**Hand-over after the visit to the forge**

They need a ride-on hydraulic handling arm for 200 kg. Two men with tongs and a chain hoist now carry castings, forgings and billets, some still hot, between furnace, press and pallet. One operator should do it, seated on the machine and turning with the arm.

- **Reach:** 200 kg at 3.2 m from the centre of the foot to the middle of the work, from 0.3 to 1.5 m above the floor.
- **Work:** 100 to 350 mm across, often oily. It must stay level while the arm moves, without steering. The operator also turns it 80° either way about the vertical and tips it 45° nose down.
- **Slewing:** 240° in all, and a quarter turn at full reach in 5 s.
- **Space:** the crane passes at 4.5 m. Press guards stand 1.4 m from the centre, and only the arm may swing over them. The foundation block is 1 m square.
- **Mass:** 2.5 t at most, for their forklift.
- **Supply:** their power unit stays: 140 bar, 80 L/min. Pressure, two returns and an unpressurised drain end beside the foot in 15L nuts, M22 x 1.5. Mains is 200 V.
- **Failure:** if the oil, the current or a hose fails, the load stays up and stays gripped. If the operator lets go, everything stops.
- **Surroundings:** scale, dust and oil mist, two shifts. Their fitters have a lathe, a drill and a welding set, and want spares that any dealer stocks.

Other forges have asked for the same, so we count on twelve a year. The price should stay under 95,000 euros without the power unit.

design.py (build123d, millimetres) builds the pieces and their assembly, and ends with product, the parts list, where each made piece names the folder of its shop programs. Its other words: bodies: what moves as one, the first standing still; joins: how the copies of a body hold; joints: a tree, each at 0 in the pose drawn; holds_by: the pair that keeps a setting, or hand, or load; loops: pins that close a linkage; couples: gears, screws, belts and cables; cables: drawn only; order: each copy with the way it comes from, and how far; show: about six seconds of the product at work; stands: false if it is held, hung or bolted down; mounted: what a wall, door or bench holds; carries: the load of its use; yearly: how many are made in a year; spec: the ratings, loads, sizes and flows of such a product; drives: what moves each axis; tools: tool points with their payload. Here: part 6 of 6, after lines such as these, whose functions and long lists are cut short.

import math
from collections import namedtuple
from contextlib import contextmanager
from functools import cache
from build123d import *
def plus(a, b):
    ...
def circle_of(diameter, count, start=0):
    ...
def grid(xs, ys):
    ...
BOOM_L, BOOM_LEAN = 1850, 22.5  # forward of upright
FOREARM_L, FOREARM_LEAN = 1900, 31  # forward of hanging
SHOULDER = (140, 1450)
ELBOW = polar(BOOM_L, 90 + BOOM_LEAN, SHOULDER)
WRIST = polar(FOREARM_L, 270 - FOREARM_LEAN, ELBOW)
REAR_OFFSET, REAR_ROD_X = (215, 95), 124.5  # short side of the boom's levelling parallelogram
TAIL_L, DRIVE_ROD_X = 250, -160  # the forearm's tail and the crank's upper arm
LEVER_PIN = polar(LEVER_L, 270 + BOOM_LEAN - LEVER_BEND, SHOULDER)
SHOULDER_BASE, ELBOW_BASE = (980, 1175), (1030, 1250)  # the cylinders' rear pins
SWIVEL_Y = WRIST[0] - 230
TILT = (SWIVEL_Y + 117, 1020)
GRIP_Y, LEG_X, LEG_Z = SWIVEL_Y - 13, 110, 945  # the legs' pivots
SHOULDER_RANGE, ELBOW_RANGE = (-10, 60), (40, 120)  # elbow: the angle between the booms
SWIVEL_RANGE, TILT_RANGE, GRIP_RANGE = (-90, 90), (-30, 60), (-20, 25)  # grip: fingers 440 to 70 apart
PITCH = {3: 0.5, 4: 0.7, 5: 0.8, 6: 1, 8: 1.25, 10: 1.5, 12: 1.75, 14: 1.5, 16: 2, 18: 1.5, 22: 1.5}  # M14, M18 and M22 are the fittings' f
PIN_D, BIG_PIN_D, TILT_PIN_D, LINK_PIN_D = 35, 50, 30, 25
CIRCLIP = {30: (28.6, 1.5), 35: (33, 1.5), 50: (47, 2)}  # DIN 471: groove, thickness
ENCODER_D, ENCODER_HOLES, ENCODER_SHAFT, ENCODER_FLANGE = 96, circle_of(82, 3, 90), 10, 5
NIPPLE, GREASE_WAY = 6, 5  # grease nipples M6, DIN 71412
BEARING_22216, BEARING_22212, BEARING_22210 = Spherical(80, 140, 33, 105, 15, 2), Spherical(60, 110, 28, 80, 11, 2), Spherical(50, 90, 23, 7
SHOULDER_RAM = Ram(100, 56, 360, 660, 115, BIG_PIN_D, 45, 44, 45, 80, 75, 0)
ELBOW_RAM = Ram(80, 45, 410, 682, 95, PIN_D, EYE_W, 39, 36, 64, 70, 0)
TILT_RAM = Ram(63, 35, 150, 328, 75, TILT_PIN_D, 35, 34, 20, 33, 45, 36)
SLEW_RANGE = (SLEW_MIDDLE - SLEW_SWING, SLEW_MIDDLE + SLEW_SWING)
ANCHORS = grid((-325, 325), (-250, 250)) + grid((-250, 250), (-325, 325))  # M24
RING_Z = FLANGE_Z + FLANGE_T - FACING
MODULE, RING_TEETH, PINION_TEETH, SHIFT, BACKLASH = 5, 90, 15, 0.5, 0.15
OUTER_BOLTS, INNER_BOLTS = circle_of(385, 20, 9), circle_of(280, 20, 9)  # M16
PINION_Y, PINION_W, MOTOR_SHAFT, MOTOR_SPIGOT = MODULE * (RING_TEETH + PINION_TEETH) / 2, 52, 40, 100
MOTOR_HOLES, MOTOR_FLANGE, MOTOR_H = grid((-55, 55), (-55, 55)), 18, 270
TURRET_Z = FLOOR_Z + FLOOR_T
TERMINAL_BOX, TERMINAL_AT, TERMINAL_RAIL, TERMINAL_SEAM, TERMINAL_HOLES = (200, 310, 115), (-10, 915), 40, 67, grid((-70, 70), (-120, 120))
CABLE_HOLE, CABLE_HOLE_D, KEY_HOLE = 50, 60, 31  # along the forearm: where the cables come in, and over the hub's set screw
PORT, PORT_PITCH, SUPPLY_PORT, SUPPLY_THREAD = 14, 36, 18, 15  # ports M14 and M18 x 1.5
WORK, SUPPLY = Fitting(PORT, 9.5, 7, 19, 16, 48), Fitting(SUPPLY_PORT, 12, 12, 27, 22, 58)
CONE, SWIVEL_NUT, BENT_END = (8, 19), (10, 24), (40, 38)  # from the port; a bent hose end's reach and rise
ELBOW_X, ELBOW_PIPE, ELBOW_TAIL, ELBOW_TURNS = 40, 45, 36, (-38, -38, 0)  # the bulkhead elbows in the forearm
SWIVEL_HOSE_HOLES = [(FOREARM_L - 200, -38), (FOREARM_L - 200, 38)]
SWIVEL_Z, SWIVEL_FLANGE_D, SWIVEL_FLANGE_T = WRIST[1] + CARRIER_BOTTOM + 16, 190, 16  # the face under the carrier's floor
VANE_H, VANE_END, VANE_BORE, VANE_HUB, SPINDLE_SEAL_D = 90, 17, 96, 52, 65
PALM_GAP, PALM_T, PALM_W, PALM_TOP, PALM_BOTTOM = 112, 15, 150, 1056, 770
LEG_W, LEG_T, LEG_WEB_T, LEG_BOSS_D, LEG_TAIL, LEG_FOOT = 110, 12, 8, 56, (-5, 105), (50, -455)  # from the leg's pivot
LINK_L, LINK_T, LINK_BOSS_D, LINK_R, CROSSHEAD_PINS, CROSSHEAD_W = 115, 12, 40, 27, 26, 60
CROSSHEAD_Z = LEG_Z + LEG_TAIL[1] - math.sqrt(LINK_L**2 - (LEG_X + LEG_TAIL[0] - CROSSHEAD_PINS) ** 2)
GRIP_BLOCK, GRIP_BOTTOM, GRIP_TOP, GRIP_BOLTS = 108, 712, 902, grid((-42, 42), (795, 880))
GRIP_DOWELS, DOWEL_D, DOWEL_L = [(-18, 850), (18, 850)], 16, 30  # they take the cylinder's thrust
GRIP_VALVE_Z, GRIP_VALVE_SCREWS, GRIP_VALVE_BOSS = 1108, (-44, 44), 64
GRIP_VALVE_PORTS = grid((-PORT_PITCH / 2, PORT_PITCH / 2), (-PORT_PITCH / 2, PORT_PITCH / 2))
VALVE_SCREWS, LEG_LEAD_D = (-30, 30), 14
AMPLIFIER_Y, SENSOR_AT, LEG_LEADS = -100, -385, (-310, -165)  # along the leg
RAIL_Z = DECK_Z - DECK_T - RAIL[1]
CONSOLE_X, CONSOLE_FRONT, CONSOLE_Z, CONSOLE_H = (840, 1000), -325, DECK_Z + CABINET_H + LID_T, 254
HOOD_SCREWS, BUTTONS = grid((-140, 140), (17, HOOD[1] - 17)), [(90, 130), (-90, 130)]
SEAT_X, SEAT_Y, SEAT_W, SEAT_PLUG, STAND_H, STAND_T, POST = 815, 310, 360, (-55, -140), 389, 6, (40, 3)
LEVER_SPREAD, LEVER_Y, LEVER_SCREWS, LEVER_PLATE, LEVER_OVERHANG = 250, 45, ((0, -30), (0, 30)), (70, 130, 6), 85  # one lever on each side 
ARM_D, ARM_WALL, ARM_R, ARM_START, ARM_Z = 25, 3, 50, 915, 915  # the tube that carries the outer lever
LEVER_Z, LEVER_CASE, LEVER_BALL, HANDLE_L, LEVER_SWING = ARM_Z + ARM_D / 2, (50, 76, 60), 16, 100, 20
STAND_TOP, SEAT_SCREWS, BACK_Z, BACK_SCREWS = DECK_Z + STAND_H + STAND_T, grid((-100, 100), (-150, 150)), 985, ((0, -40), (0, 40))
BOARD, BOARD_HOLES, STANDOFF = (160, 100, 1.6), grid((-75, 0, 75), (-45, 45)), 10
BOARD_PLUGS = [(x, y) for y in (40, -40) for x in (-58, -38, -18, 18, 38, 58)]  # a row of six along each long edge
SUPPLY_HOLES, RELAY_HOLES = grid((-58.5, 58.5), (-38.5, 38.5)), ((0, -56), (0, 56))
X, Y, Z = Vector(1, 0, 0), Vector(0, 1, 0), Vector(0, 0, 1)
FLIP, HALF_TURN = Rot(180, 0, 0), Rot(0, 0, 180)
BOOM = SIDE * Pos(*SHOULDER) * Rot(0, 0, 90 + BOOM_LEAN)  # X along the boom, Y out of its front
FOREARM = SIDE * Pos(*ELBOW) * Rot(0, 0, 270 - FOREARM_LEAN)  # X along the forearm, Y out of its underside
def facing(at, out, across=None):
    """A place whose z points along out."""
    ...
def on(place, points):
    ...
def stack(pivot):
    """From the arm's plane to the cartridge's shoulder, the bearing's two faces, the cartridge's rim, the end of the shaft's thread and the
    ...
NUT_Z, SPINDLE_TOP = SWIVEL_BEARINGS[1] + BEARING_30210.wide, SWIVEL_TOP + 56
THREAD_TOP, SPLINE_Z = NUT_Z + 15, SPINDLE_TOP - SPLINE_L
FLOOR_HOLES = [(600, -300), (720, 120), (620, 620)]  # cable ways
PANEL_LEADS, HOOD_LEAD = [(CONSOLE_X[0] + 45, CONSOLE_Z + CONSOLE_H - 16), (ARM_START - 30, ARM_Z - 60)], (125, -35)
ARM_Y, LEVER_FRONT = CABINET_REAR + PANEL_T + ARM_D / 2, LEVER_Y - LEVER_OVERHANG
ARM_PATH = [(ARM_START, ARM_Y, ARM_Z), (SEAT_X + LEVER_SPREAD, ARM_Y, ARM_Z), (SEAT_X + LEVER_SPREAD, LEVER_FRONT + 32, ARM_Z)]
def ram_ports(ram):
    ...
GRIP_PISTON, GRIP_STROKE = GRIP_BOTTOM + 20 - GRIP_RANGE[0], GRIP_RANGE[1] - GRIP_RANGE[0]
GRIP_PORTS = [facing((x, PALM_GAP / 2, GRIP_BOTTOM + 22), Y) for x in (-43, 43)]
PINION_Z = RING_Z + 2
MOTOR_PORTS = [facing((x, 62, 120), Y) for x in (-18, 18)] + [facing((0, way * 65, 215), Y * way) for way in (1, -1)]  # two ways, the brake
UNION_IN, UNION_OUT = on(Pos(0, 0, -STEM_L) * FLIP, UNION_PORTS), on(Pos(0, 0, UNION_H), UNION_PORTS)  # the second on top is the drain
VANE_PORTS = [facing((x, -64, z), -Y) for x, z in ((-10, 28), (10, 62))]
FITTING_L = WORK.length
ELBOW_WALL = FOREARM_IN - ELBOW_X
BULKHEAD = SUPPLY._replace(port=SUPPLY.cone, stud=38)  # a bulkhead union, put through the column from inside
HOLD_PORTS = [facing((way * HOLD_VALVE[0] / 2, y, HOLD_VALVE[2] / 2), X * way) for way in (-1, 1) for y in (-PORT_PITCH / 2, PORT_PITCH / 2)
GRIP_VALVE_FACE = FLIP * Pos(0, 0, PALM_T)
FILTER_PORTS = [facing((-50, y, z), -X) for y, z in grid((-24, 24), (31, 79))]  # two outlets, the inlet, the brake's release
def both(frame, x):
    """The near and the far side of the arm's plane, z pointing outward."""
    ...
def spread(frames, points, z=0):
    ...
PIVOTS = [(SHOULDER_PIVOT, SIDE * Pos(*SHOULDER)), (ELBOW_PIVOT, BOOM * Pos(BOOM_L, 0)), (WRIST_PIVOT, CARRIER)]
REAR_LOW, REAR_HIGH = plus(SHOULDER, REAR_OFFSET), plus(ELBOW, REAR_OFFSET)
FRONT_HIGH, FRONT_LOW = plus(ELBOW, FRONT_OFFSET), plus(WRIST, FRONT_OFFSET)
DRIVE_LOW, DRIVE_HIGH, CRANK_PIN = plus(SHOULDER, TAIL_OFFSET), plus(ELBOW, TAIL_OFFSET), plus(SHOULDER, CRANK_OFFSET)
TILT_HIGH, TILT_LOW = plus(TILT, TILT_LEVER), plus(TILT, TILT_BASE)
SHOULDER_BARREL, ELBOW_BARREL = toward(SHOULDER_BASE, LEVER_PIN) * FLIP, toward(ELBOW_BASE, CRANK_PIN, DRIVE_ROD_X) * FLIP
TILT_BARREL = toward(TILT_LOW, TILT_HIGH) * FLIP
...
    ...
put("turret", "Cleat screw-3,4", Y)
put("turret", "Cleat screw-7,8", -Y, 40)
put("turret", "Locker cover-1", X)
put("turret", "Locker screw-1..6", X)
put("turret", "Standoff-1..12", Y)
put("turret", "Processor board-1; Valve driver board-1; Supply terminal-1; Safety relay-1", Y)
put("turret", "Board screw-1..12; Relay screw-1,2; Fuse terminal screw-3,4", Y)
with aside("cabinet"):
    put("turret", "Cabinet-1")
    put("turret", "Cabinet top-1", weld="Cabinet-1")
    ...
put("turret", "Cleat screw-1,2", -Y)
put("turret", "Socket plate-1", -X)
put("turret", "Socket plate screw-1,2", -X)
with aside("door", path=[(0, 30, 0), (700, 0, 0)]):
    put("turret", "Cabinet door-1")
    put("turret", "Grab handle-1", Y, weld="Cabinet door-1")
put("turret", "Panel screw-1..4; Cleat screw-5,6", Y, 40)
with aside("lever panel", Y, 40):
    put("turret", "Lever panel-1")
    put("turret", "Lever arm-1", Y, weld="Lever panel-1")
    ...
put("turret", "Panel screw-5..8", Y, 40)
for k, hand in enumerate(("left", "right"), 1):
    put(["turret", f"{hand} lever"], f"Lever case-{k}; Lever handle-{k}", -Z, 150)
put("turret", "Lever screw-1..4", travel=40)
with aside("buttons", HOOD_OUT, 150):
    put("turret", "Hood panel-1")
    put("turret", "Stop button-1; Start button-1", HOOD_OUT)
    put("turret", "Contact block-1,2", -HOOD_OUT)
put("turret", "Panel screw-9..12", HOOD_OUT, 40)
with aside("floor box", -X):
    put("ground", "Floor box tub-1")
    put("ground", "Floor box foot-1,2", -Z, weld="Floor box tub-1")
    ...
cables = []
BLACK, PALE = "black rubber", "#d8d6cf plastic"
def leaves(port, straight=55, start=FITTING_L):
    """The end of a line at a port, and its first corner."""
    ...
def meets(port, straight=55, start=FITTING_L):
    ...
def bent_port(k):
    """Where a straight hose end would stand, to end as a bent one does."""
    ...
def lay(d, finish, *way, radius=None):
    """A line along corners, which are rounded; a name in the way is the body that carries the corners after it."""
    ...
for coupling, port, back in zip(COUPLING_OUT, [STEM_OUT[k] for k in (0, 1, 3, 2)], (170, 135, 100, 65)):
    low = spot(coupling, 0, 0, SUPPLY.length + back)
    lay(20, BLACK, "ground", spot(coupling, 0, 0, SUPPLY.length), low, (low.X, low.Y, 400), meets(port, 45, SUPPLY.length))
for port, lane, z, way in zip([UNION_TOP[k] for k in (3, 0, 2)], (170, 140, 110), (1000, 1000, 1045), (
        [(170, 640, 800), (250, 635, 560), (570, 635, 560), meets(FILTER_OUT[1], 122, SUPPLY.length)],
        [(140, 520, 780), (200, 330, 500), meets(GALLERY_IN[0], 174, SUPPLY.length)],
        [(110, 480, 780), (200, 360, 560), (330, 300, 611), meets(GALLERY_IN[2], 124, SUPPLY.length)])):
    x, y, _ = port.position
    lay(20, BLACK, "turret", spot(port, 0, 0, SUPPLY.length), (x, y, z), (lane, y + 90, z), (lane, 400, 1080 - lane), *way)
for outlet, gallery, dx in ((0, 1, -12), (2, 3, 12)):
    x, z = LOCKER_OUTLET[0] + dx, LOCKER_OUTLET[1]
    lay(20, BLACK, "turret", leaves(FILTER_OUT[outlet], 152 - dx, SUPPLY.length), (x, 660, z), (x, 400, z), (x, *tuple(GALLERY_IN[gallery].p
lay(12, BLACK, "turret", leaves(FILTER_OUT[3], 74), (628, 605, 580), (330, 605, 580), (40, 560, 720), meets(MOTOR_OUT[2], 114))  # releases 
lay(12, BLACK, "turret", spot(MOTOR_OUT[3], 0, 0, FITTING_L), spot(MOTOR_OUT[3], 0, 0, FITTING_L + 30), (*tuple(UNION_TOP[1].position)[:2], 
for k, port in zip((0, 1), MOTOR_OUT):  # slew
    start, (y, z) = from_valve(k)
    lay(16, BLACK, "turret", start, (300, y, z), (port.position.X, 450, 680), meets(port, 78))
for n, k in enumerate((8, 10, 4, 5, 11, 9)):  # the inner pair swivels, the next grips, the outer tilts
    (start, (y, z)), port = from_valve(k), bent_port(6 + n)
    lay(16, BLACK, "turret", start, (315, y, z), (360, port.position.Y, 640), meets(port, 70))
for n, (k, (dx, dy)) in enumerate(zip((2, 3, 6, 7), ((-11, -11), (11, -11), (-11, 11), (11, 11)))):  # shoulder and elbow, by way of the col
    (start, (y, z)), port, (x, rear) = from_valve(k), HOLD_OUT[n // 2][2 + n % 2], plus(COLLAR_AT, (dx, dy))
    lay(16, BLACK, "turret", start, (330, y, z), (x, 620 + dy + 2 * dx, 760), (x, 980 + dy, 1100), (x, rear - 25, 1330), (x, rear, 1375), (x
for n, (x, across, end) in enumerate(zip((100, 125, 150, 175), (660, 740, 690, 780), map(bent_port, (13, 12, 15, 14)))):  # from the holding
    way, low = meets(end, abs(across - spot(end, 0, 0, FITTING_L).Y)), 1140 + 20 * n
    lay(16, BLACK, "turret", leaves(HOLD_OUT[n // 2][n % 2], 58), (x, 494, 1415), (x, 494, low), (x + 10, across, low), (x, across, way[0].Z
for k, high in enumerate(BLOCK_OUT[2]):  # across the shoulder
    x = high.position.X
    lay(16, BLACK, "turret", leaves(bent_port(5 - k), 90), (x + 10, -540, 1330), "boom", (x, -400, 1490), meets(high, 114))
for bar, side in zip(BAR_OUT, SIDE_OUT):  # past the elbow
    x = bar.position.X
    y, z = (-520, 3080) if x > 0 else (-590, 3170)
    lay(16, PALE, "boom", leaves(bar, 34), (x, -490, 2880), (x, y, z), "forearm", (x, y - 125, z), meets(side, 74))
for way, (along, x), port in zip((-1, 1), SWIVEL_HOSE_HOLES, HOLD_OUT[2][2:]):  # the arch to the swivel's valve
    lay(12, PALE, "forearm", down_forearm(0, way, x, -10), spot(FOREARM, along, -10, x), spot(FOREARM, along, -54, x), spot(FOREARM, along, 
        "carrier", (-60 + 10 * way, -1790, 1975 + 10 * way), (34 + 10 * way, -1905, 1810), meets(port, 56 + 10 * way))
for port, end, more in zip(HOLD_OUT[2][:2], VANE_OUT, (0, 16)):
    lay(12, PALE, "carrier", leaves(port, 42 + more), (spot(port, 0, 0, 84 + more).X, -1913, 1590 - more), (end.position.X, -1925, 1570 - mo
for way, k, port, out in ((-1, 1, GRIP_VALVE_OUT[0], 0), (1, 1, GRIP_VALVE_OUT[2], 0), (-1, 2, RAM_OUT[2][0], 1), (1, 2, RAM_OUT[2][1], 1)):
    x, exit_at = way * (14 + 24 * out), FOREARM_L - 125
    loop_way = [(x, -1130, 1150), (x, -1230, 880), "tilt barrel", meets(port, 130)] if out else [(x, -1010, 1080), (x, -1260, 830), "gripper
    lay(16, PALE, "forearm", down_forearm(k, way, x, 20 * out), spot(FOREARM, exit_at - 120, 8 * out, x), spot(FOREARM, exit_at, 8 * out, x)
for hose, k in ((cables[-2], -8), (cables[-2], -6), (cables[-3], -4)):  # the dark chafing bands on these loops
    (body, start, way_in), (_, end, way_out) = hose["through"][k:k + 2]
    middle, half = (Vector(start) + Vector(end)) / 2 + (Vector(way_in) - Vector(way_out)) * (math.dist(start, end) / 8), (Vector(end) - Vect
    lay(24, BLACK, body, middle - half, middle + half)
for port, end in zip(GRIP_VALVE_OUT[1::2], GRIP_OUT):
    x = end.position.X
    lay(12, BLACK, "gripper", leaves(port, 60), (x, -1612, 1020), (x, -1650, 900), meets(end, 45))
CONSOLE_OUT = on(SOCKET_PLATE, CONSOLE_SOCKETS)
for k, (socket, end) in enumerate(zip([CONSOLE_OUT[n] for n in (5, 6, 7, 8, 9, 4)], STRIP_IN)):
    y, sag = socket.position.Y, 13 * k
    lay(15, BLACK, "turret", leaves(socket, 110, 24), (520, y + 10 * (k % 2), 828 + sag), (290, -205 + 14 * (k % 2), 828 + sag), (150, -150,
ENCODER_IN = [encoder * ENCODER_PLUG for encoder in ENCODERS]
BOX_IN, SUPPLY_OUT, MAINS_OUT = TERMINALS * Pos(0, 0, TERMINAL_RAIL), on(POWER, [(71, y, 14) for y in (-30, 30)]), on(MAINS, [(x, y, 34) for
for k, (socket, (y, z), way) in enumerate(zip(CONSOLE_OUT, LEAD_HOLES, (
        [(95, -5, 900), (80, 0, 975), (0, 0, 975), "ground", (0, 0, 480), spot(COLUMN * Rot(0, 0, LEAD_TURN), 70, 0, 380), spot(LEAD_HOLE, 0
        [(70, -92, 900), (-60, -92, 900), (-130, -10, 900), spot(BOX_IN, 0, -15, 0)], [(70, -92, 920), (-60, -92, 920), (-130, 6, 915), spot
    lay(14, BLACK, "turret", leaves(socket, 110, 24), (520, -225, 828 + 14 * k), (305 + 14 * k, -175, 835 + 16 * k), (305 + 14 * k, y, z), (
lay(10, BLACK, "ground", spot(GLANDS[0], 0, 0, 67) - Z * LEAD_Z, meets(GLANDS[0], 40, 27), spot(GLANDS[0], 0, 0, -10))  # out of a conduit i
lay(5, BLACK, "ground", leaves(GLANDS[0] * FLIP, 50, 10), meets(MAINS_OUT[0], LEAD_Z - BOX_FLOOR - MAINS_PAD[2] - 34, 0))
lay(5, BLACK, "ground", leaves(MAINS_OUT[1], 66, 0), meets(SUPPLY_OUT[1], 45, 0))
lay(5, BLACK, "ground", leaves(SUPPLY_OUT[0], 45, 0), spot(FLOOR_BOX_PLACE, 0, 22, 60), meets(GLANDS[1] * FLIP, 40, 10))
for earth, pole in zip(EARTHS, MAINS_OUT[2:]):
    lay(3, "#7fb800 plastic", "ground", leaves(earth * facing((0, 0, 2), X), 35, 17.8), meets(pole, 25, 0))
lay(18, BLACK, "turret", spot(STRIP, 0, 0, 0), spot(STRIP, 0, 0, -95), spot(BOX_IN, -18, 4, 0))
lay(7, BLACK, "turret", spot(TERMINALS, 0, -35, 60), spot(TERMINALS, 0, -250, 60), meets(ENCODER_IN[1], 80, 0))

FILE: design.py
def up_boom(k):
    """From the terminal box, behind the shoulder and up the inside of the boom."""
    x, side = -66 - 8 * (k % 2), 8 * (k // 2)
    return ["turret", spot(BOX_IN, 8 * (k % 2) - 4, 12 + side, 0), (-100, -6 - 8 * (k % 2), 927 + side), (x - 30, 130, 960 + side), (x - 30, 400 + side, 1000), (x, 400 + side, 1250), (x, 390 + side, 1570 + side),
            "boom", spot(BOOM, 60 - side, -140, x), spot(BOOM, 100 - side, -40 + side, x), spot(BOOM, 400, -40 + side, x + 25), spot(BOOM, 1450, side - 10, x + 25)]


def into_forearm(k):
    x = 8 * (k - 1)
    return [spot(BOOM, 1650, 5, x), "forearm", spot(FOREARM, CABLE_HOLE + 25, 90, x), spot(FOREARM, CABLE_HOLE - 20, 18, x), spot(FOREARM, 300, 18, x), spot(FOREARM, 650, -35, x), spot(FOREARM, 1350, -35, x)]


lay(7, BLACK, *up_boom(0), spot(BOOM, 1620, -10, -84), spot(BOOM, 1620, 135, -84), "head", (-215, -800, 2960), meets(ENCODER_IN[2], 120, 0), radius=40)
along, x = SWIVEL_HOSE_HOLES[0]
lay(7, BLACK, *up_boom(1), *into_forearm(1), spot(FOREARM, along - 90, -26, x), spot(FOREARM, along - 9.5, -26, x), spot(FOREARM, along - 9.5, -120, x), (-95, -1600, 1880), (-95, -1670, 1985), "carrier", (-80, -1780, 1960), (-30, -1900, 1700), meets(ENCODER_IN[3], 62, 0), radius=24)
for k, way in ((2, [(-60, -1200, 1150), (-110, -1330, 950), "yoke", meets(ENCODER_IN[4], 130, 0)]),
               (3, [(60, -1180, 1180), (100, -1300, 960), "gripper", (130, -1560, 900), "near leg", (208, -1580, 800), (208, -1520, 870), (208, -1640, 945), meets(AMPLIFIER * facing((38, 0, 17), X), 45, 0)])):
    x = 54 * (2 * k - 5)
    lay(7, BLACK, *up_boom(k), *into_forearm(2 * k - 4), spot(FOREARM, 1500, -35, x), spot(FOREARM, FOREARM_L - 150, 10, x), spot(FOREARM, FOREARM_L - 90, 140, x), (x, -1330, 1400), *way, radius=24)
for leg, body, (out, back) in zip(LEGS, ("near leg", "far leg"), ((75, -100), (170, 0))):  # the grip sensors: a loop at each foot, then up inside the leg
    x, (low, high) = LEG_FOOT[0], LEG_LEADS
    lay(6, BLACK, body, spot(leg, x - 1, SENSOR_AT, 0), spot(leg, x + 62, SENSOR_AT, 0), spot(leg, x + out, SENSOR_AT - 25, back), spot(leg, x + out, low + 20, back), spot(leg, x + 66, low, 0),
        [spot(leg, x + dx, along, 0) for dx, along in ((21, low), (0, low), (0, high), (21, high))], *([] if back else [spot(leg, x + 62, high, 0), spot(leg, x + 62, high, 95), "gripper", (-120, -1727, 763), (120, -1727, 763), "near leg", (208, -1690, 770), (208, -1690, 845), spot(AMPLIFIER, 0, -30, 17)]),
        *([spot(leg, x + 54, high, 0), spot(AMPLIFIER, -38, 0, 23)] if back else []), radius=40 if back else 20)

PROCESSOR_IN, DRIVER_IN = [spread([board], BOARD_PLUGS, STANDOFF + BOARD[2] + 7) for board in BOARDS]
FUSES_OUT, RELAY_IN = [FUSES * Pos(0, y, 34) for y in (-14, 0, 14)], [RELAY * Pos(x, y, 110) for x, y in grid((-12, 12), (-38, 0, 38))]


def under_deck(k, hole):
    """From the cabinet's floor to another hole in the deck; k picks the lane."""
    (dx, dy), z = circle_of(34, 9)[k], RAIL_Z + 17
    (x0, y0), (x1, y1) = [plus(p, (dx, dy)) for p in (FLOOR_HOLES[0], hole)]
    return [(x0, y0, 400), (x0, y0, z - dy / 2), (x1, y1, z - dy / 2), (x1, y1, 380)]


def from_socket(k):
    _, y, z = CONSOLE_OUT[k].position
    return [(CONSOLE_X[0], y, z), (CONSOLE_X[0] + 26 + k % 5 * 3, y, z), (CONSOLE_X[0] + 26 + k % 5 * 3, y, 790 - 3 * k)]


for k, plug in zip((3, 1, 5, 6, 7, 8), PROCESSOR_IN[6:]):
    lay(5, BLACK, "turret", from_socket(k), meets(plug, 55, 0))
lay(7, BLACK, "turret", from_socket(0), (760, -240, 600), meets(FUSES_OUT[2], 50, 0))
lay(5, BLACK, "turret", from_socket(2), (780, -260, 620), meets(FUSES_OUT[0], 70, 0))
for start, end, rise in ((FUSES_OUT[0], PROCESSOR_IN[0], 30), (FUSES_OUT[1], RELAY_IN[1], 105), (DRIVER_IN[9], RELAY_IN[0], 120), (PROCESSOR_IN[4], DRIVER_IN[7], 35)):
    lay(5, BLACK, "turret", leaves(start, rise, 0), meets(end, start.position.Y + rise - end.position.Y, 0))
lay(6, BLACK, "turret", spot(LEVER_PLACES[0], 0, -LEVER_CASE[1] / 2, -ARM_D / 2), ARM_PATH[1], (PANEL_LEADS[1][0], ARM_Y, ARM_Z),
    [(PANEL_LEADS[1][0], y, PANEL_LEADS[1][1]) for y in (ARM_Y + 40, -280)], (905, -280, 700), meets(PROCESSOR_IN[1], 75, 0), radius=ARM_R)
lay(6, BLACK, "turret", leaves(PROCESSOR_IN[2], 75, 0), under_deck(8, FLOOR_HOLES[1]), (SEAT_X - LEVER_SPREAD, 10, 420), meets(LEVER_PLACES[1] * FLIP * Pos(0, 30), 80, LEVER_CASE[2]), radius=28)
for k, (valve, plug) in enumerate(zip(SERVO_VALVES, DRIVER_IN)):
    lay(6, BLACK, "turret", leaves(plug, 32, 0), (plug.position.X, -329, 608 - 6 * k), (740, -325, 608 - 6 * k), under_deck(k, FLOOR_HOLES[1]), (valve.position.X, 140 - 15 * (k % 2), 440), meets(valve, 50 + 15 * (k % 2), 75))
lay(6, BLACK, "turret", leaves(DRIVER_IN[11], 50, 0), (760, -305, 560), under_deck(6, FLOOR_HOLES[2]), (660, 570, 700), (700, 570, 950), meets(FILTER * facing((0, 40, 55), Y), 50, 0), radius=20)
lay(4, BLACK, "turret", leaves(RELAY_IN[2], 30, 0), under_deck(7, FLOOR_HOLES[1]), meets(facing((*plus((SEAT_X, SEAT_Y), SEAT_PLUG), STAND_TOP + 6), -Y), 65, 0))
STOP_IN, START_IN = [button * FLIP for button in on(HOOD_PANEL, BUTTONS)]
HOOD_WAY = [spot(HOOD_PLACE, HOOD_LEAD[0], y, HOOD_LEAD[1]) for y in (50, -45)]
lay(6, BLACK, "turret", leaves(STOP_IN, 40, 45), HOOD_WAY, [(PANEL_LEADS[0][0], y, z) for y, z in ((-130, PANEL_LEADS[0][1]), (-300, PANEL_LEADS[0][1]), (-300, 740), (-235, 640))], meets(RELAY_IN[3], 35, 0), radius=24)
lay(4, BLACK, "turret", leaves(START_IN, 30, 45), meets(STOP_IN * Pos(0, 10), 30, 45))

# ================================================================ pieces
PAINT, DARK, BLACKENED = "#eeece4 paint", "#202020 paint", "blackened steel"
S355, S235, DC01, CRMO = "structural steel S355", "mild steel S235", "steel DC01", "alloy steel 42CrMo4"
pieces = {}


def made(material, finish, names):
    pieces.update({name: {"folder": name.lower().replace(" ", "_"), "material": material, "finish": finish} for name in names.split(", ")})


def thread(size, places, depth, male=False, pitch=None):
    """Threads that run in from places whose z points out of the metal."""
    return [{"male": male, "d": size, "pitch": pitch or PITCH[size], "from": list(p.position), "to": list((p * Pos(0, 0, -depth)).position)} for p in places]


def cone_thread(sizes, male=False):
    return thread(sizes.cone, [Pos(0, 0, CONE[1])], CONE[1] - (CONE if male else SWIVEL_NUT)[0], male, 1.5)


def bought(name, what, finish, grams, *threads, material="steel", **more):
    pieces[name] = {"bought": what, "material": material, "finish": finish, "grams": grams, **({"threads": sum(threads, [])} if threads else {}), **more}


made(S355, PAINT, "Base plate, Column, Rib, Top flange, Turret floor, Near cheek, Far cheek, Front plate, Cross wall, Rear beam, Shoulder lug, Elbow lug, Turret roof, "
     "Tower front, Tower wall, Tower cap, Tower lug, Ledge, Gusset, Boom side, Boom front, Boom back, Boom hub, Lever boss, Block pad, Pipe comb, Crank hub, Crank plate, "
     "Forearm side, Forearm top, Forearm bottom, Elbow hub, Wrist hub, Tail boss, Near head plate, Far head plate, Head boss, Rod boss, Head tie, Head bridge, Head lug, "
     "Boom rod, Forearm rod, Rod eye, Carrier side, Carrier floor, Carrier roof, Carrier lug, Valve post, Yoke top, Yoke cheek, Tilt boss, Tilt hub, Tilt arm, "
     "Rear palm, Front palm, Leg cheek, Leg web, Leg boss, Finger socket, Deck mount, Hanger, Stop post, Buffer seat, Stop angle, Strike plate, Tail eye, Grip link, Link boss")
made(S235, PAINT, "Side rail, End rail, Deck plate, Cleat, Seat post, Seat plate, Backrest bar, Pipe strap, Grab handle, Lever arm, Lever post, Lever plate, Floor box foot, Floor box rim, Terminal pad, Earth lug, Pinion guard, Guard floor, Rack, Cabinet door, Lever panel, Cross bar, Shaft cover, Manifold, Hood bracket")
made(S235, PAINT, ", ".join(f"{limb} pipe {letter}" for limb, letters in (("Turret", "ABCDEF"), ("Boom", "ABC"), ("Forearm", "ABC")) for letter in letters))
made(S235, DARK, "Hose block, Side bar")
made(DC01, PAINT, "Floor box tub, Floor box end, Floor box lid, Access cover, Hatch cover, Forearm cover, Locker back, Locker front, Locker top, Locker cover, Cabinet, Cabinet top, Console, Console cap, Hood shell, Hood side, Hood panel")
made(DC01, "steel", "Shoulder shim, Elbow shim, Wrist shim")
made("steel C45", PAINT, "Shoulder cartridge, Elbow cartridge, Wrist cartridge, Shoulder cap, Elbow cap, Wrist cap, Swivel housing, Finger washer, Tie washer")
made("steel C45", BLACKENED, "Pinion washer, Crosshead, Finger sleeve")
made("steel C45", "zinc steel", "Near finger sleeve")
made(CRMO, "ground steel", "Shoulder sleeve, Elbow sleeve, Wrist sleeve, Fork pin, Head pin, Tail pin, Lever pin, Base pin, Tilt cylinder pin, Leg pin, Link pin")
made(CRMO, BLACKENED, "Pinion, Shoulder shaft, Elbow shaft, Wrist shaft, Tilt shaft")
made(CRMO, PAINT, "Spindle, Finger")
made("foam", "black rubber", "Floor box gasket")
made("FR4", "green", "Processor board, Valve driver board")
pieces["Spindle"]["threads"] = thread(50, [Pos(0, 0, THREAD_TOP)], THREAD_TOP - NUT_Z, True, 1.5)
for name, (pivot, _) in zip(("Shoulder", "Elbow", "Wrist"), PIVOTS):
    pieces[f"{name} shaft"]["threads"] = thread(pivot.bearing.bore, both(Pos(), stack(pivot).thread), pivot.bearing.nut + 1, True, pivot.bearing.pitch)

for size, names in {"M3x5": "Power supply screw", "M3x6": "Board screw", "M4x8": "Relay screw", "M4x12": "Fuse terminal screw", "M5x8": "Forearm cover screw, Earth screw",
                    "M5x10": "Locker screw, Panel screw, Socket plate screw, Floor box screw, Terminal lid screw, Access cover screw", "M5x12": "Encoder screw, Lever screw, Strap screw",
                    "M5x40": "Amplifier screw", "M6x12": "Hatch screw, Terminal screw", "M8x16": "Cleat screw, Filter screw, Stop pad screw", "M8x20": "Holding valve screw, Seat screw, Manifold screw",
                    "M8x25": "Grip valve screw", "M8x35": "Wrist screw", "M8x40": "Servo valve screw", "M8x55": "Block screw", "M8x110": "Vane screw", "M10x25": "Pinion screw",
                    "M10x30": "Palm screw", "M10x35": "Swivel screw, Elbow screw, Union screw", "M12x35": "Yoke screw", "M12x40": "Motor screw", "M12x55": "Shoulder screw",
                    "M16x35": "Deck bolt, Finger screw, Tie screw", "M16x45": "Ring gear bolt", "M16x60": "Ring race bolt"}.items():
    pieces.update({name: {"bought": f"ISO4762 {size}", "finish": "zinc steel"} for name in names.split(", ")})
pieces.update({name: {"bought": f"ISO4026 {size}"} for name, size in (("Shoulder set screw", "M12x20"), ("Hub set screw", "M12x16"), ("Short set screw", "M12x12"), ("Tail set screw", "M12x25"), ("Sleeve set screw", "M8x8"))})

for name, number, b, outer, inner, nut in (("Shoulder", 22216, BEARING_22216, 750, 1350, 400), ("Elbow", 22212, BEARING_22212, 400, 750, 170), ("Wrist", 22210, BEARING_22210, 220, 410, 140)):
    for part, grams in (("outer", outer), ("inner", inner)):
        bought(f"{name} {part} ring", f"spherical roller bearing {number}, {b.bore} x {b.od} x {b.wide}", "ground steel", grams, material="bearing steel 100Cr6")
    bought(f"{name} nut", f"bearing lock nut KM {b.bore // 5}, M{b.bore} x {b.pitch}, self-locking", BLACKENED, nut, thread(b.bore, [Pos(0, 0, b.nut)], b.nut, pitch=b.pitch))
for part, grams in (("cup", 178), ("cone", 362)):
    bought(f"Swivel bearing {part}", "taper roller bearing 30210, 50 x 90 x 21.75", "ground steel", grams, material="bearing steel 100Cr6")
for name, sizes, grams in (("Shoulder seal", "95 x 125 x 12", 105), ("Elbow seal", "70 x 100 x 10", 70), ("Elbow outer seal", "50 x 72 x 8", 35), ("Wrist seal", "60 x 80 x 8", 38), ("Swivel seal", "65 x 90 x 10", 55)):
    bought(name, f"rotary shaft seal {sizes}, type A, nbr", "black rubber", grams, material="rubber")
bought("Grease nipple", "grease nipple DIN 71412 A, M6 x 1", "zinc steel", 3, thread(NIPPLE, [Pos()], 5.5, True))
for name, sizes, grams in (("Pin bush", "35 x 39 x 40", 70), ("Large bush", "50 x 55 x 40", 125), ("Small bush", "30 x 34 x 30", 46), ("Link bush", "25 x 28 x 25", 24),
                           ("Head bush", "50 x 55 x 30", 95), ("Crank bush", "95 x 100 x 40", 235), ("Tilt bush", "35 x 39 x 16 with flange 47 x 2", 36)):
    bought(name, f"wrapped composite bush {sizes}", "tin-plated steel", grams, material="mild steel strip with sintered bronze and PTFE lining")
for name, d in (("Circlip", PIN_D), ("Large circlip", BIG_PIN_D), ("Small circlip", TILT_PIN_D)):
    bought(name, f"shaft circlip DIN 471 {d} x {CIRCLIP[d][1]}", "blackened spring steel", 5, material="spring steel", flexible=True)
for name, ram, barrel, piston in (("Shoulder", SHOULDER_RAM, 19000, 15400), ("Elbow", ELBOW_RAM, 14100, 10100), ("Tilt", TILT_RAM, 6500, 3200)):
    what = f"hydraulic cylinder {ram.bore}/{ram.rod} x {ram.stroke}, cushioned, eye ends for {ram.pin} mm pins, 180 bar, with {'a flanged block of counterbalance and relief' if ram.block else 'hose-rupture'} valves"
    bought(f"{name} cylinder", what, PAINT, barrel, thread(PORT, ram_ports(ram), 12))
    bought(f"{name} piston rod", what, "chrome", piston, material="steel, hard chromed")
for name in ("Line fitting", "Valve fitting", "Drive fitting", "Manifold fitting"):
    bought(name, "straight stud adapter ISO 8434-1, M14 x 1.5 to 10L", BLACKENED, 32, thread(PORT, [Pos()], WORK.stud, True), cone_thread(WORK, True))
bought("Supply fitting", "straight stud adapter ISO 8434-1, M18 x 1.5 to 15L", BLACKENED, 60, thread(SUPPLY_PORT, [Pos()], SUPPLY.stud, True), cone_thread(SUPPLY, True))
for name, kind, sizes, grams in (("Hose end", "DN8, straight", WORK, 55), ("Small hose end", "DN6, straight", WORK, 45), ("Bent hose end", "DN8, 90 degrees", WORK, 75), ("Supply hose end", "DN12, straight", SUPPLY, 110)):
    bought(name, f"crimped hose end DKOL {kind}, with swivel nut M{sizes.cone} x 1.5", BLACKENED, grams, cone_thread(sizes))
bought("Pipe union", "straight stud union ISO 8434-1, M14 x 1.5 to 12L, with nut and cutting ring", BLACKENED, 65, thread(PORT, [Pos()], WORK.stud, True))
bought("Pipe elbow", "bulkhead elbow 12L, M18 x 1.5, with a crimped tail for hose DN8", BLACKENED, 140, thread(SUPPLY_PORT, [Pos(0, 0, ELBOW_PIPE + 7)], ELBOW_PIPE + 7 - ELBOW_WALL, True))
bought("Pipe nut", "union nut 12L, M18 x 1.5, with cutting ring", BLACKENED, 27, thread(SUPPLY_PORT, [Pos(0, 0, 7)], 8))
bought("Bulkhead nut", "bulkhead lock nut M18 x 1.5", BLACKENED, 12, thread(SUPPLY_PORT, [Pos(0, 0, 6)], 6))

what = "slewing ring, crossed rollers, two lip seals, 90 teeth module 5, 45 kN m"
bought("Ring gear", what, BLACKENED, 25500, thread(16, on(FLIP, OUTER_BOLTS), 36), material=CRMO)
bought("Ring race", what, BLACKENED, 19000, material=CRMO)
what = "hydraulic orbital motor 500 cm3 with spring-applied disc brake, cross-port reliefs, case drain and splined shaft ISO 14 8 x 36 x 40"
bought("Slew motor", what, PAINT, 20000, thread(PORT, MOTOR_PORTS, 9.9), thread(5, on(Pos(0, 0, MOTOR_H), ENCODER_HOLES), 10))
bought("Slew motor shaft", what, "ground steel", 5500, thread(10, [facing((0, 0, PINION_Z + 1 - TURRET_Z), -Z)], 24))
what = "hydraulic rotary union, four ways, 250 bar, with a 26 mm bore for a cable"
bought("Union housing", what, BLACKENED, 14000, thread(SUPPLY_PORT, UNION_OUT[:1] + UNION_OUT[2:], SUPPLY_THREAD), thread(PORT, UNION_OUT[1:2], 11))
bought("Union stem", what, "ground steel", 16000, thread(SUPPLY_PORT, UNION_IN, SUPPLY_THREAD))
what = "hydraulic single-vane rotary actuator, 630 N m at 140 bar, splined hollow shaft, 24 teeth module 1.5"
bought("Vane housing", what, PAINT, 7000, thread(PORT, VANE_PORTS, 11), thread(5, on(Pos(0, 0, VANE_H), ENCODER_HOLES), 10))
bought("Vane rotor", what, "ground steel", 900)
what = f"hydraulic block cylinder 80/45 x {GRIP_STROKE}, 180 bar, with pilot-operated check valves built in"
bought("Grip cylinder", what, DARK, 12500, thread(PORT, GRIP_PORTS, 13), thread(10, [facing((x, way * PALM_GAP / 2, z), Y * way) for way in (-1, 1) for x, z in GRIP_BOLTS], 20))
bought("Grip piston rod", what, "chrome", 3700, thread(16, [Pos(0, 0, CROSSHEAD_Z - 4)], 24, True), material="steel, hard chromed")
what = "absolute multi-turn encoder 58 mm, sealed, 0.5 to 4.5 V over a taught span, shaft with a tang"
bought("Encoder", what, DARK, 330, material="aluminium")
bought("Encoder shaft", what, "stainless steel", 50)
bought("Encoder coupling", "Oldham coupling disc 20 mm", "black plastic", 4, material="acetal (POM)")
what = "two-axis lever controller with potentiometers 0.5 to 4.5 V, spring centred, thumb switches and enabling contact"
bought("Lever case", what, PAINT, 400, thread(5, on(Pos(), LEVER_SCREWS), 12), material="aluminium")
bought("Lever handle", what, "#d8d6cf plastic", 150)
bought("Spindle nut", "bearing lock nut KM 10, M50 x 1.5, self-locking", BLACKENED, 140, thread(50, [Pos(0, 0, 11)], 11, pitch=1.5))
bought("Supply coupling", "bulkhead union ISO 8434-1, 15L, M22 x 1.5", BLACKENED, 130, thread(BULKHEAD.port, [Pos()], BULKHEAD.stud, True), cone_thread(BULKHEAD, True))
bought("Coupling nut", "bulkhead lock nut M22 x 1.5", BLACKENED, 23, thread(BULKHEAD.port, [Pos(0, 0, 8)], 8))
bought("Anchor", "bonded anchor M24 with nut and washer", "zinc steel", 380)
bought("Slew buffer", "cellular polyurethane buffer 100 x 60, stud M12", "black rubber", 420, thread(12, [Pos()], 25, True), material="rubber on a steel stud")
bought("Stop pad", "polyurethane stop pad 130 x 60 x 30 on a steel plate, 60 kN", "black rubber", 780, material="rubber on a steel plate")
bought("Sealing washer", "bonded sealing washer M3, nbr", "zinc steel", 0.3)
bought("Gallery plug", "screw plug M18 x 1.5 with soft seal, 400 bar", BLACKENED, 32, thread(SUPPLY_PORT, [Pos()], 12, True))
bought("Buffer", "rubber buffer 30 x 30, stud M8", "black rubber", 45, thread(8, [Pos()], 10, True), material="rubber on a steel stud")
for name, sizes, grams in (("Hose collar", "64 x 54", 130), ("Box bush", "70 x 60", 30), ("Lead bush", "25 x 17", 8), ("Arm bush", "19 x 12", 3)):
    bought(name, f"push-in rubber bush {sizes}", "black rubber", grams, material="rubber")
bought("Holding valve", "dual counterbalance and relief valve block, 60 L/min", DARK, 2200, thread(8, on(FLIP, [(x, 0) for x in VALVE_SCREWS]), 16), thread(PORT, HOLD_PORTS, 11))
bought("Grip valve", "pressure reducing valve with reverse check, sets the grip's force", PAINT, 3600, thread(8, on(FLIP, [(x, 0) for x in GRIP_VALVE_SCREWS]), 16), thread(PORT, on(GRIP_VALVE_FACE, GRIP_VALVE_PORTS), 11))
for name, flow in (("Servo valve", 38), ("Slew servo valve", 19), ("Gripper servo valve", 10), ("Swivel servo valve", 4)):  # each is sized for its axis at full speed
    bought(name, f"servo valve ISO 10372 size 04, {flow} L/min, coils in series, 400 ohm, 7.5 mA", "#4a4a4a paint", 1100, material="aluminium")
bought("Filter", "pressure filter 10 um with 24 V shut-off valve, 80 L/min", "#4a4a4a paint", 7500, thread(8, on(FLIP, [(x, 0) for x in VALVE_SCREWS]), 16),
       thread(SUPPLY_PORT, FILTER_PORTS[:3], SUPPLY_THREAD), thread(PORT, FILTER_PORTS[3:], 11))
bought("Terminal box", "steel terminal box 310 x 200 x 115 with terminal rail", PAINT, 2900, thread(5, [Pos(way * (TERMINAL_BOX[0] / 2 - 9), 0, TERMINAL_BOX[2] - 2) for way in (-1, 1)], 12))
bought("Terminal lid", "lid of the terminal box 310 x 200", PAINT, 970)
bought("Socket strip", "housing with six keyed sockets, IP65", "black plastic", 450, material="aluminium")
bought("Socket plate", "plate with ten keyed sockets, IP65", "black plastic", 400, material="aluminium")
bought("Grip sensor", "screw-in strain gauge sensor M12 x 1", "stainless steel", 25, thread(12, [Pos()], 30, True, 1), material="stainless steel")
bought("Grip amplifier", "sealed two-channel strain gauge amplifier, 24 V, 0 to 10 V", "black plastic", 280, material="zinc")
bought("Cushion", "seat cushion 360 x 360 with seat switch", "#303030 plastic", 3000, thread(8, on(FLIP, SEAT_SCREWS), 18), material="vinyl and foam on a steel pan")
bought("Backrest", "backrest 350 x 225", "#484848 plastic", 1600, thread(8, on(FLIP, BACK_SCREWS), 18), material="vinyl and foam on a steel pan")
bought("Stop button", "emergency stop button 22 mm, 40 mm head, twist release", "red plastic", 28, thread(22, [Pos()], 14, True, 1.5), material="pa6")
bought("Start button", "push button 22 mm", "green plastic", 20, thread(22, [Pos()], 14, True, 1.5), material="pa6")
bought("Contact block", "contact block with fixing ring, two contacts, 24 V 3 A", "grey plastic", 32, thread(22, [Pos()], 14, pitch=1.5), material="pa6")
bought("Power supply", "enclosed power supply 24 V 150 W, 6.5 A, 159 x 97 x 30", "aluminium", 480, thread(3, on(FLIP, SUPPLY_HOLES), 3), material="aluminium")
bought("Safety relay", "two-channel safety relay 24 V, contacts 6 A", "yellow plastic", 320, material="pa6")
bought("Mains terminal", "mains terminal block, three poles, with fuse 2 A", "grey plastic", 70, material="pa6")
bought("Supply terminal", "terminal block 24 V, three poles, with two fuses 3 A", "grey plastic", 70, material="pa6")
what = "cable gland M25 x 1.5 with locknut, nickel-plated brass, for 10 to 17 mm"
bought("Cable gland", what, "nickel", 73, thread(25, [Pos()], 8, True, 1.5), material="brass")
bought("Gland nut", what, "nickel", 7, thread(25, [Pos(0, 0, 3.5)], 3.5, pitch=1.5), material="brass")
bought("Earth washer", "toothed lock washer DIN 6797 A, M5", "zinc steel", 0.3, material="spring steel")
bought("Ring terminal", "insulated ring lug M5 for 2.5 mm2", "tin", 1, material="copper, tinned")
for name, sizes in (("Hood grommet", "12 x 8, 2"), ("Panel grommet", "12 x 8, 4"), ("Leg grommet", "14 x 10, 8"), ("Hose grommet", "30 x 24, 6"),
                    ("Forearm grommet", "60 x 52, 6"), ("Deck grommet", "60 x 52, 5"), ("Locker grommet", "90 x 80, 2")):
    bought(name, f"rubber grommet {sizes} mm panel", "black rubber", 2, material="rubber")
pieces["Clinch nut"], pieces["Palm dowel"] = {"bought": "CLINCH M5"}, {"bought": f"ISO2338 {DOWEL_D}x{DOWEL_L}"}
bought("Standoff", "hexagon standoff M3 x 10, male and female", "brass", 2, thread(3, [Pos()], 6, True), thread(3, [Pos(0, 0, STANDOFF)], 7), material="brass")


# ================================================================ motion
def hinge(name, on_body, moves, point, way=X, span=None, **more):
    point = list(point) if len(point) == 3 else [0, *point]
    return {"name": name, "type": "hinge", "on": on_body, "moves": moves, "at": point, "axis": list(way), **({"range": list(span)} if span else {}), **more}


def loop(first, second, point, way=X):
    return {"between": [first, second], "at": list(point) if len(point) == 3 else [0, *point], "axis": list(way)}


def ram_joints(name, on_body, ram, barrel, base, end):
    out = math.dist(base, end) - ram.closed
    return [hinge(f"{name} cylinder swing", on_body, f"{name} barrel", tuple(barrel.position)),
            {"name": f"{name} stroke", "type": "slide", "on": f"{name} barrel", "moves": f"{name} piston", "at": list(barrel.position), "axis": list(axis(barrel, X)), "range": [-out, ram.stroke - out]}]


INCLUDED = BOOM_LEAN + FOREARM_LEAN
SIDES = (("near leg", 1), ("far leg", -1))
product = {
    "name": "Ride-on hydraulic handling arm, 200 kg",
    "yearly": 12,
    "pieces": pieces,

    "bodies": bodies,
    "joins": joins,
    "joints": [
        hinge("slew", "ground", "turret", (0, 0, RING_Z), Z, SLEW_RANGE),
        hinge("slew motor", "turret", "pinion", (0, PINION_Y, PINION_Z), Z),
        # the elbow cylinder holds the forearm between 13 behind and 99 ahead of hanging, and the stop pads between 36 and 126 from the boom:
        # the controller cuts off the corners of these two ranges, which are given as if each stood alone
        hinge("shoulder", "turret", "boom", SHOULDER, X, [a - BOOM_LEAN for a in SHOULDER_RANGE]),
        hinge("elbow", "boom", "forearm", ELBOW, -X, [a - INCLUDED for a in ELBOW_RANGE]),
        hinge("head level", "forearm", "head", ELBOW),
        hinge("wrist level", "forearm", "carrier", WRIST),
        hinge("rear rod swing", "turret", "rear rod", (REAR_ROD_X, *REAR_LOW)),
        hinge("front rod swing", "head", "front rod", FRONT_HIGH),
        hinge("crank swing", "turret", "crank", (DRIVE_ROD_X, *SHOULDER)),
        hinge("drive rod swing", "crank", "drive rod", (DRIVE_ROD_X, *DRIVE_LOW)),
        *ram_joints("shoulder", "turret", SHOULDER_RAM, SHOULDER_BARREL, SHOULDER_BASE, LEVER_PIN),
        *ram_joints("elbow", "turret", ELBOW_RAM, ELBOW_BARREL, ELBOW_BASE, CRANK_PIN),
        hinge("swivel", "carrier", "yoke", (0, SWIVEL_Y, SWIVEL_Z), Z, SWIVEL_RANGE),
        hinge("tilt", "yoke", "gripper", TILT, X, TILT_RANGE),
        *ram_joints("tilt", "gripper", TILT_RAM, TILT_BARREL, TILT_LOW, TILT_HIGH),
        {"name": "grip", "type": "slide", "on": "gripper", "moves": "crosshead", "at": [0, GRIP_Y, GRIP_TOP], "axis": [0, 0, 1], "range": list(GRIP_RANGE)},
        *[hinge(f"{leg} swing", "gripper", leg, (way * LEG_X, GRIP_Y, LEG_Z), Y) for leg, way in SIDES],
        *[hinge(f"{leg} link swing", "crosshead", f"{leg} links", (way * CROSSHEAD_PINS, GRIP_Y, CROSSHEAD_Z), Y) for leg, way in SIDES],
        # each lever rocks on two axes and springs back to its middle; the spring is inside the bought unit
        *[{"name": f"{hand} lever", "type": "ball", "on": "turret", "moves": f"{hand} lever", "at": list(spot(place, 0, 0, -LEVER_BALL)), "axis": list(Z),
           "range": [-LEVER_SWING, LEVER_SWING], "holds_by": [f"Lever case-{k}", f"Lever handle-{k}"]} for k, (hand, place) in enumerate(zip(("left", "right"), LEVER_PLACES), 1)],
    ],
    "loops": [
        loop("rear rod", "head", (REAR_ROD_X, *REAR_HIGH)),
        loop("front rod", "carrier", FRONT_LOW),
        loop("drive rod", "forearm", (DRIVE_ROD_X, *DRIVE_HIGH)),
        loop("shoulder piston", "boom", LEVER_PIN),
        loop("elbow piston", "crank", (DRIVE_ROD_X, *CRANK_PIN)),
        loop("tilt piston", "yoke", TILT_HIGH),
        *[loop(f"{leg} links", leg, (way * (LEG_X + LEG_TAIL[0]), GRIP_Y, LEG_Z + LEG_TAIL[1]), Y) for leg, way in SIDES],
    ],
    # the seats of race and motor are bored in one set-up, so the centre distance needs no setting; the teeth are cut for 0.3 of backlash
    "couples": [{"follows": "slew motor", "drive": "slew", "ratio": RING_TEETH / PINION_TEETH, "between": ["Pinion-1", "Ring gear-1"]}],
    # rated at 140 bar and peak at the 160 bar relief, for the way that lifts or grips; the rod side of a cylinder gives 0.7 of that.
    "drives": [
        {"joint": "slew", "by": ["Slew motor-1", "Slew motor shaft-1"], "rated": 5000, "peak": 6400, "speed": 30, "brake": True},
        {"joint": "shoulder", "by": ["Shoulder cylinder-1", "Shoulder piston rod-1"], "rated": 26000, "peak": 30000, "speed": 15, "brake": True},
        {"joint": "elbow", "by": ["Elbow cylinder-1", "Elbow piston rod-1"], "rated": 11000, "peak": 12500, "speed": 20, "brake": True, "with": "shoulder"},
        {"joint": "swivel", "by": ["Vane housing-1", "Vane rotor-1"], "rated": 600, "peak": 690, "speed": 45},
        {"joint": "tilt", "by": ["Tilt cylinder-1", "Tilt piston rod-1"], "rated": 2200, "peak": 2500, "speed": 30, "brake": True},
        {"joint": "grip", "by": ["Grip cylinder-1", "Grip piston rod-1"], "rated": 70000, "peak": 80000, "speed": 22, "brake": True},
    ],
    "tools": [{"on": "Front palm-1", "at": [0, GRIP_Y - 300, LEG_Z + LEG_FOOT[1]], "payload_kg": 200}],
    "cables": cables,
    "order": order,
    "show": [
        {"move": {"shoulder": 14, "elbow": 26, "grip": -20}, "seconds": 1.5},
        {"move": {"grip": 18}, "seconds": 0.6},
        {"move": {"shoulder": -5, "elbow": 35, "slew": 70, "swivel": -60}, "seconds": 2},
        {"move": {"tilt": 50}, "seconds": 0.8},
        {"move": {"grip": -20}, "seconds": 0.4},
        {"move": {"shoulder": 0, "elbow": 0, "slew": 0, "swivel": 0, "tilt": 0, "grip": 0}, "seconds": 1.7},
    ],
    "carries": [{"on": ["Finger-1", "Finger-2"], "newtons": 2000}, {"on": ["Cushion-1"], "newtons": 1000}],
    "stands": False,
    "mounted": copies(f"Base plate-1; Anchor-1..{len(ANCHORS)}; Floor box foot-1,2"),
    "spec": {"grams": 1820000, "volts": 200,
             "flows": [{"of": "oil", "bar": 160, "bore": 6, "in": list(spot(start, 0, 0, FITTING_L - 3)), "out": list(spot(end, 0, 0, FITTING_L - 3))}
                       for start, end in ((bent_port(11), bent_port(0)), (BLOCK_OUT[2][5], BAR_OUT[2]))]},
}
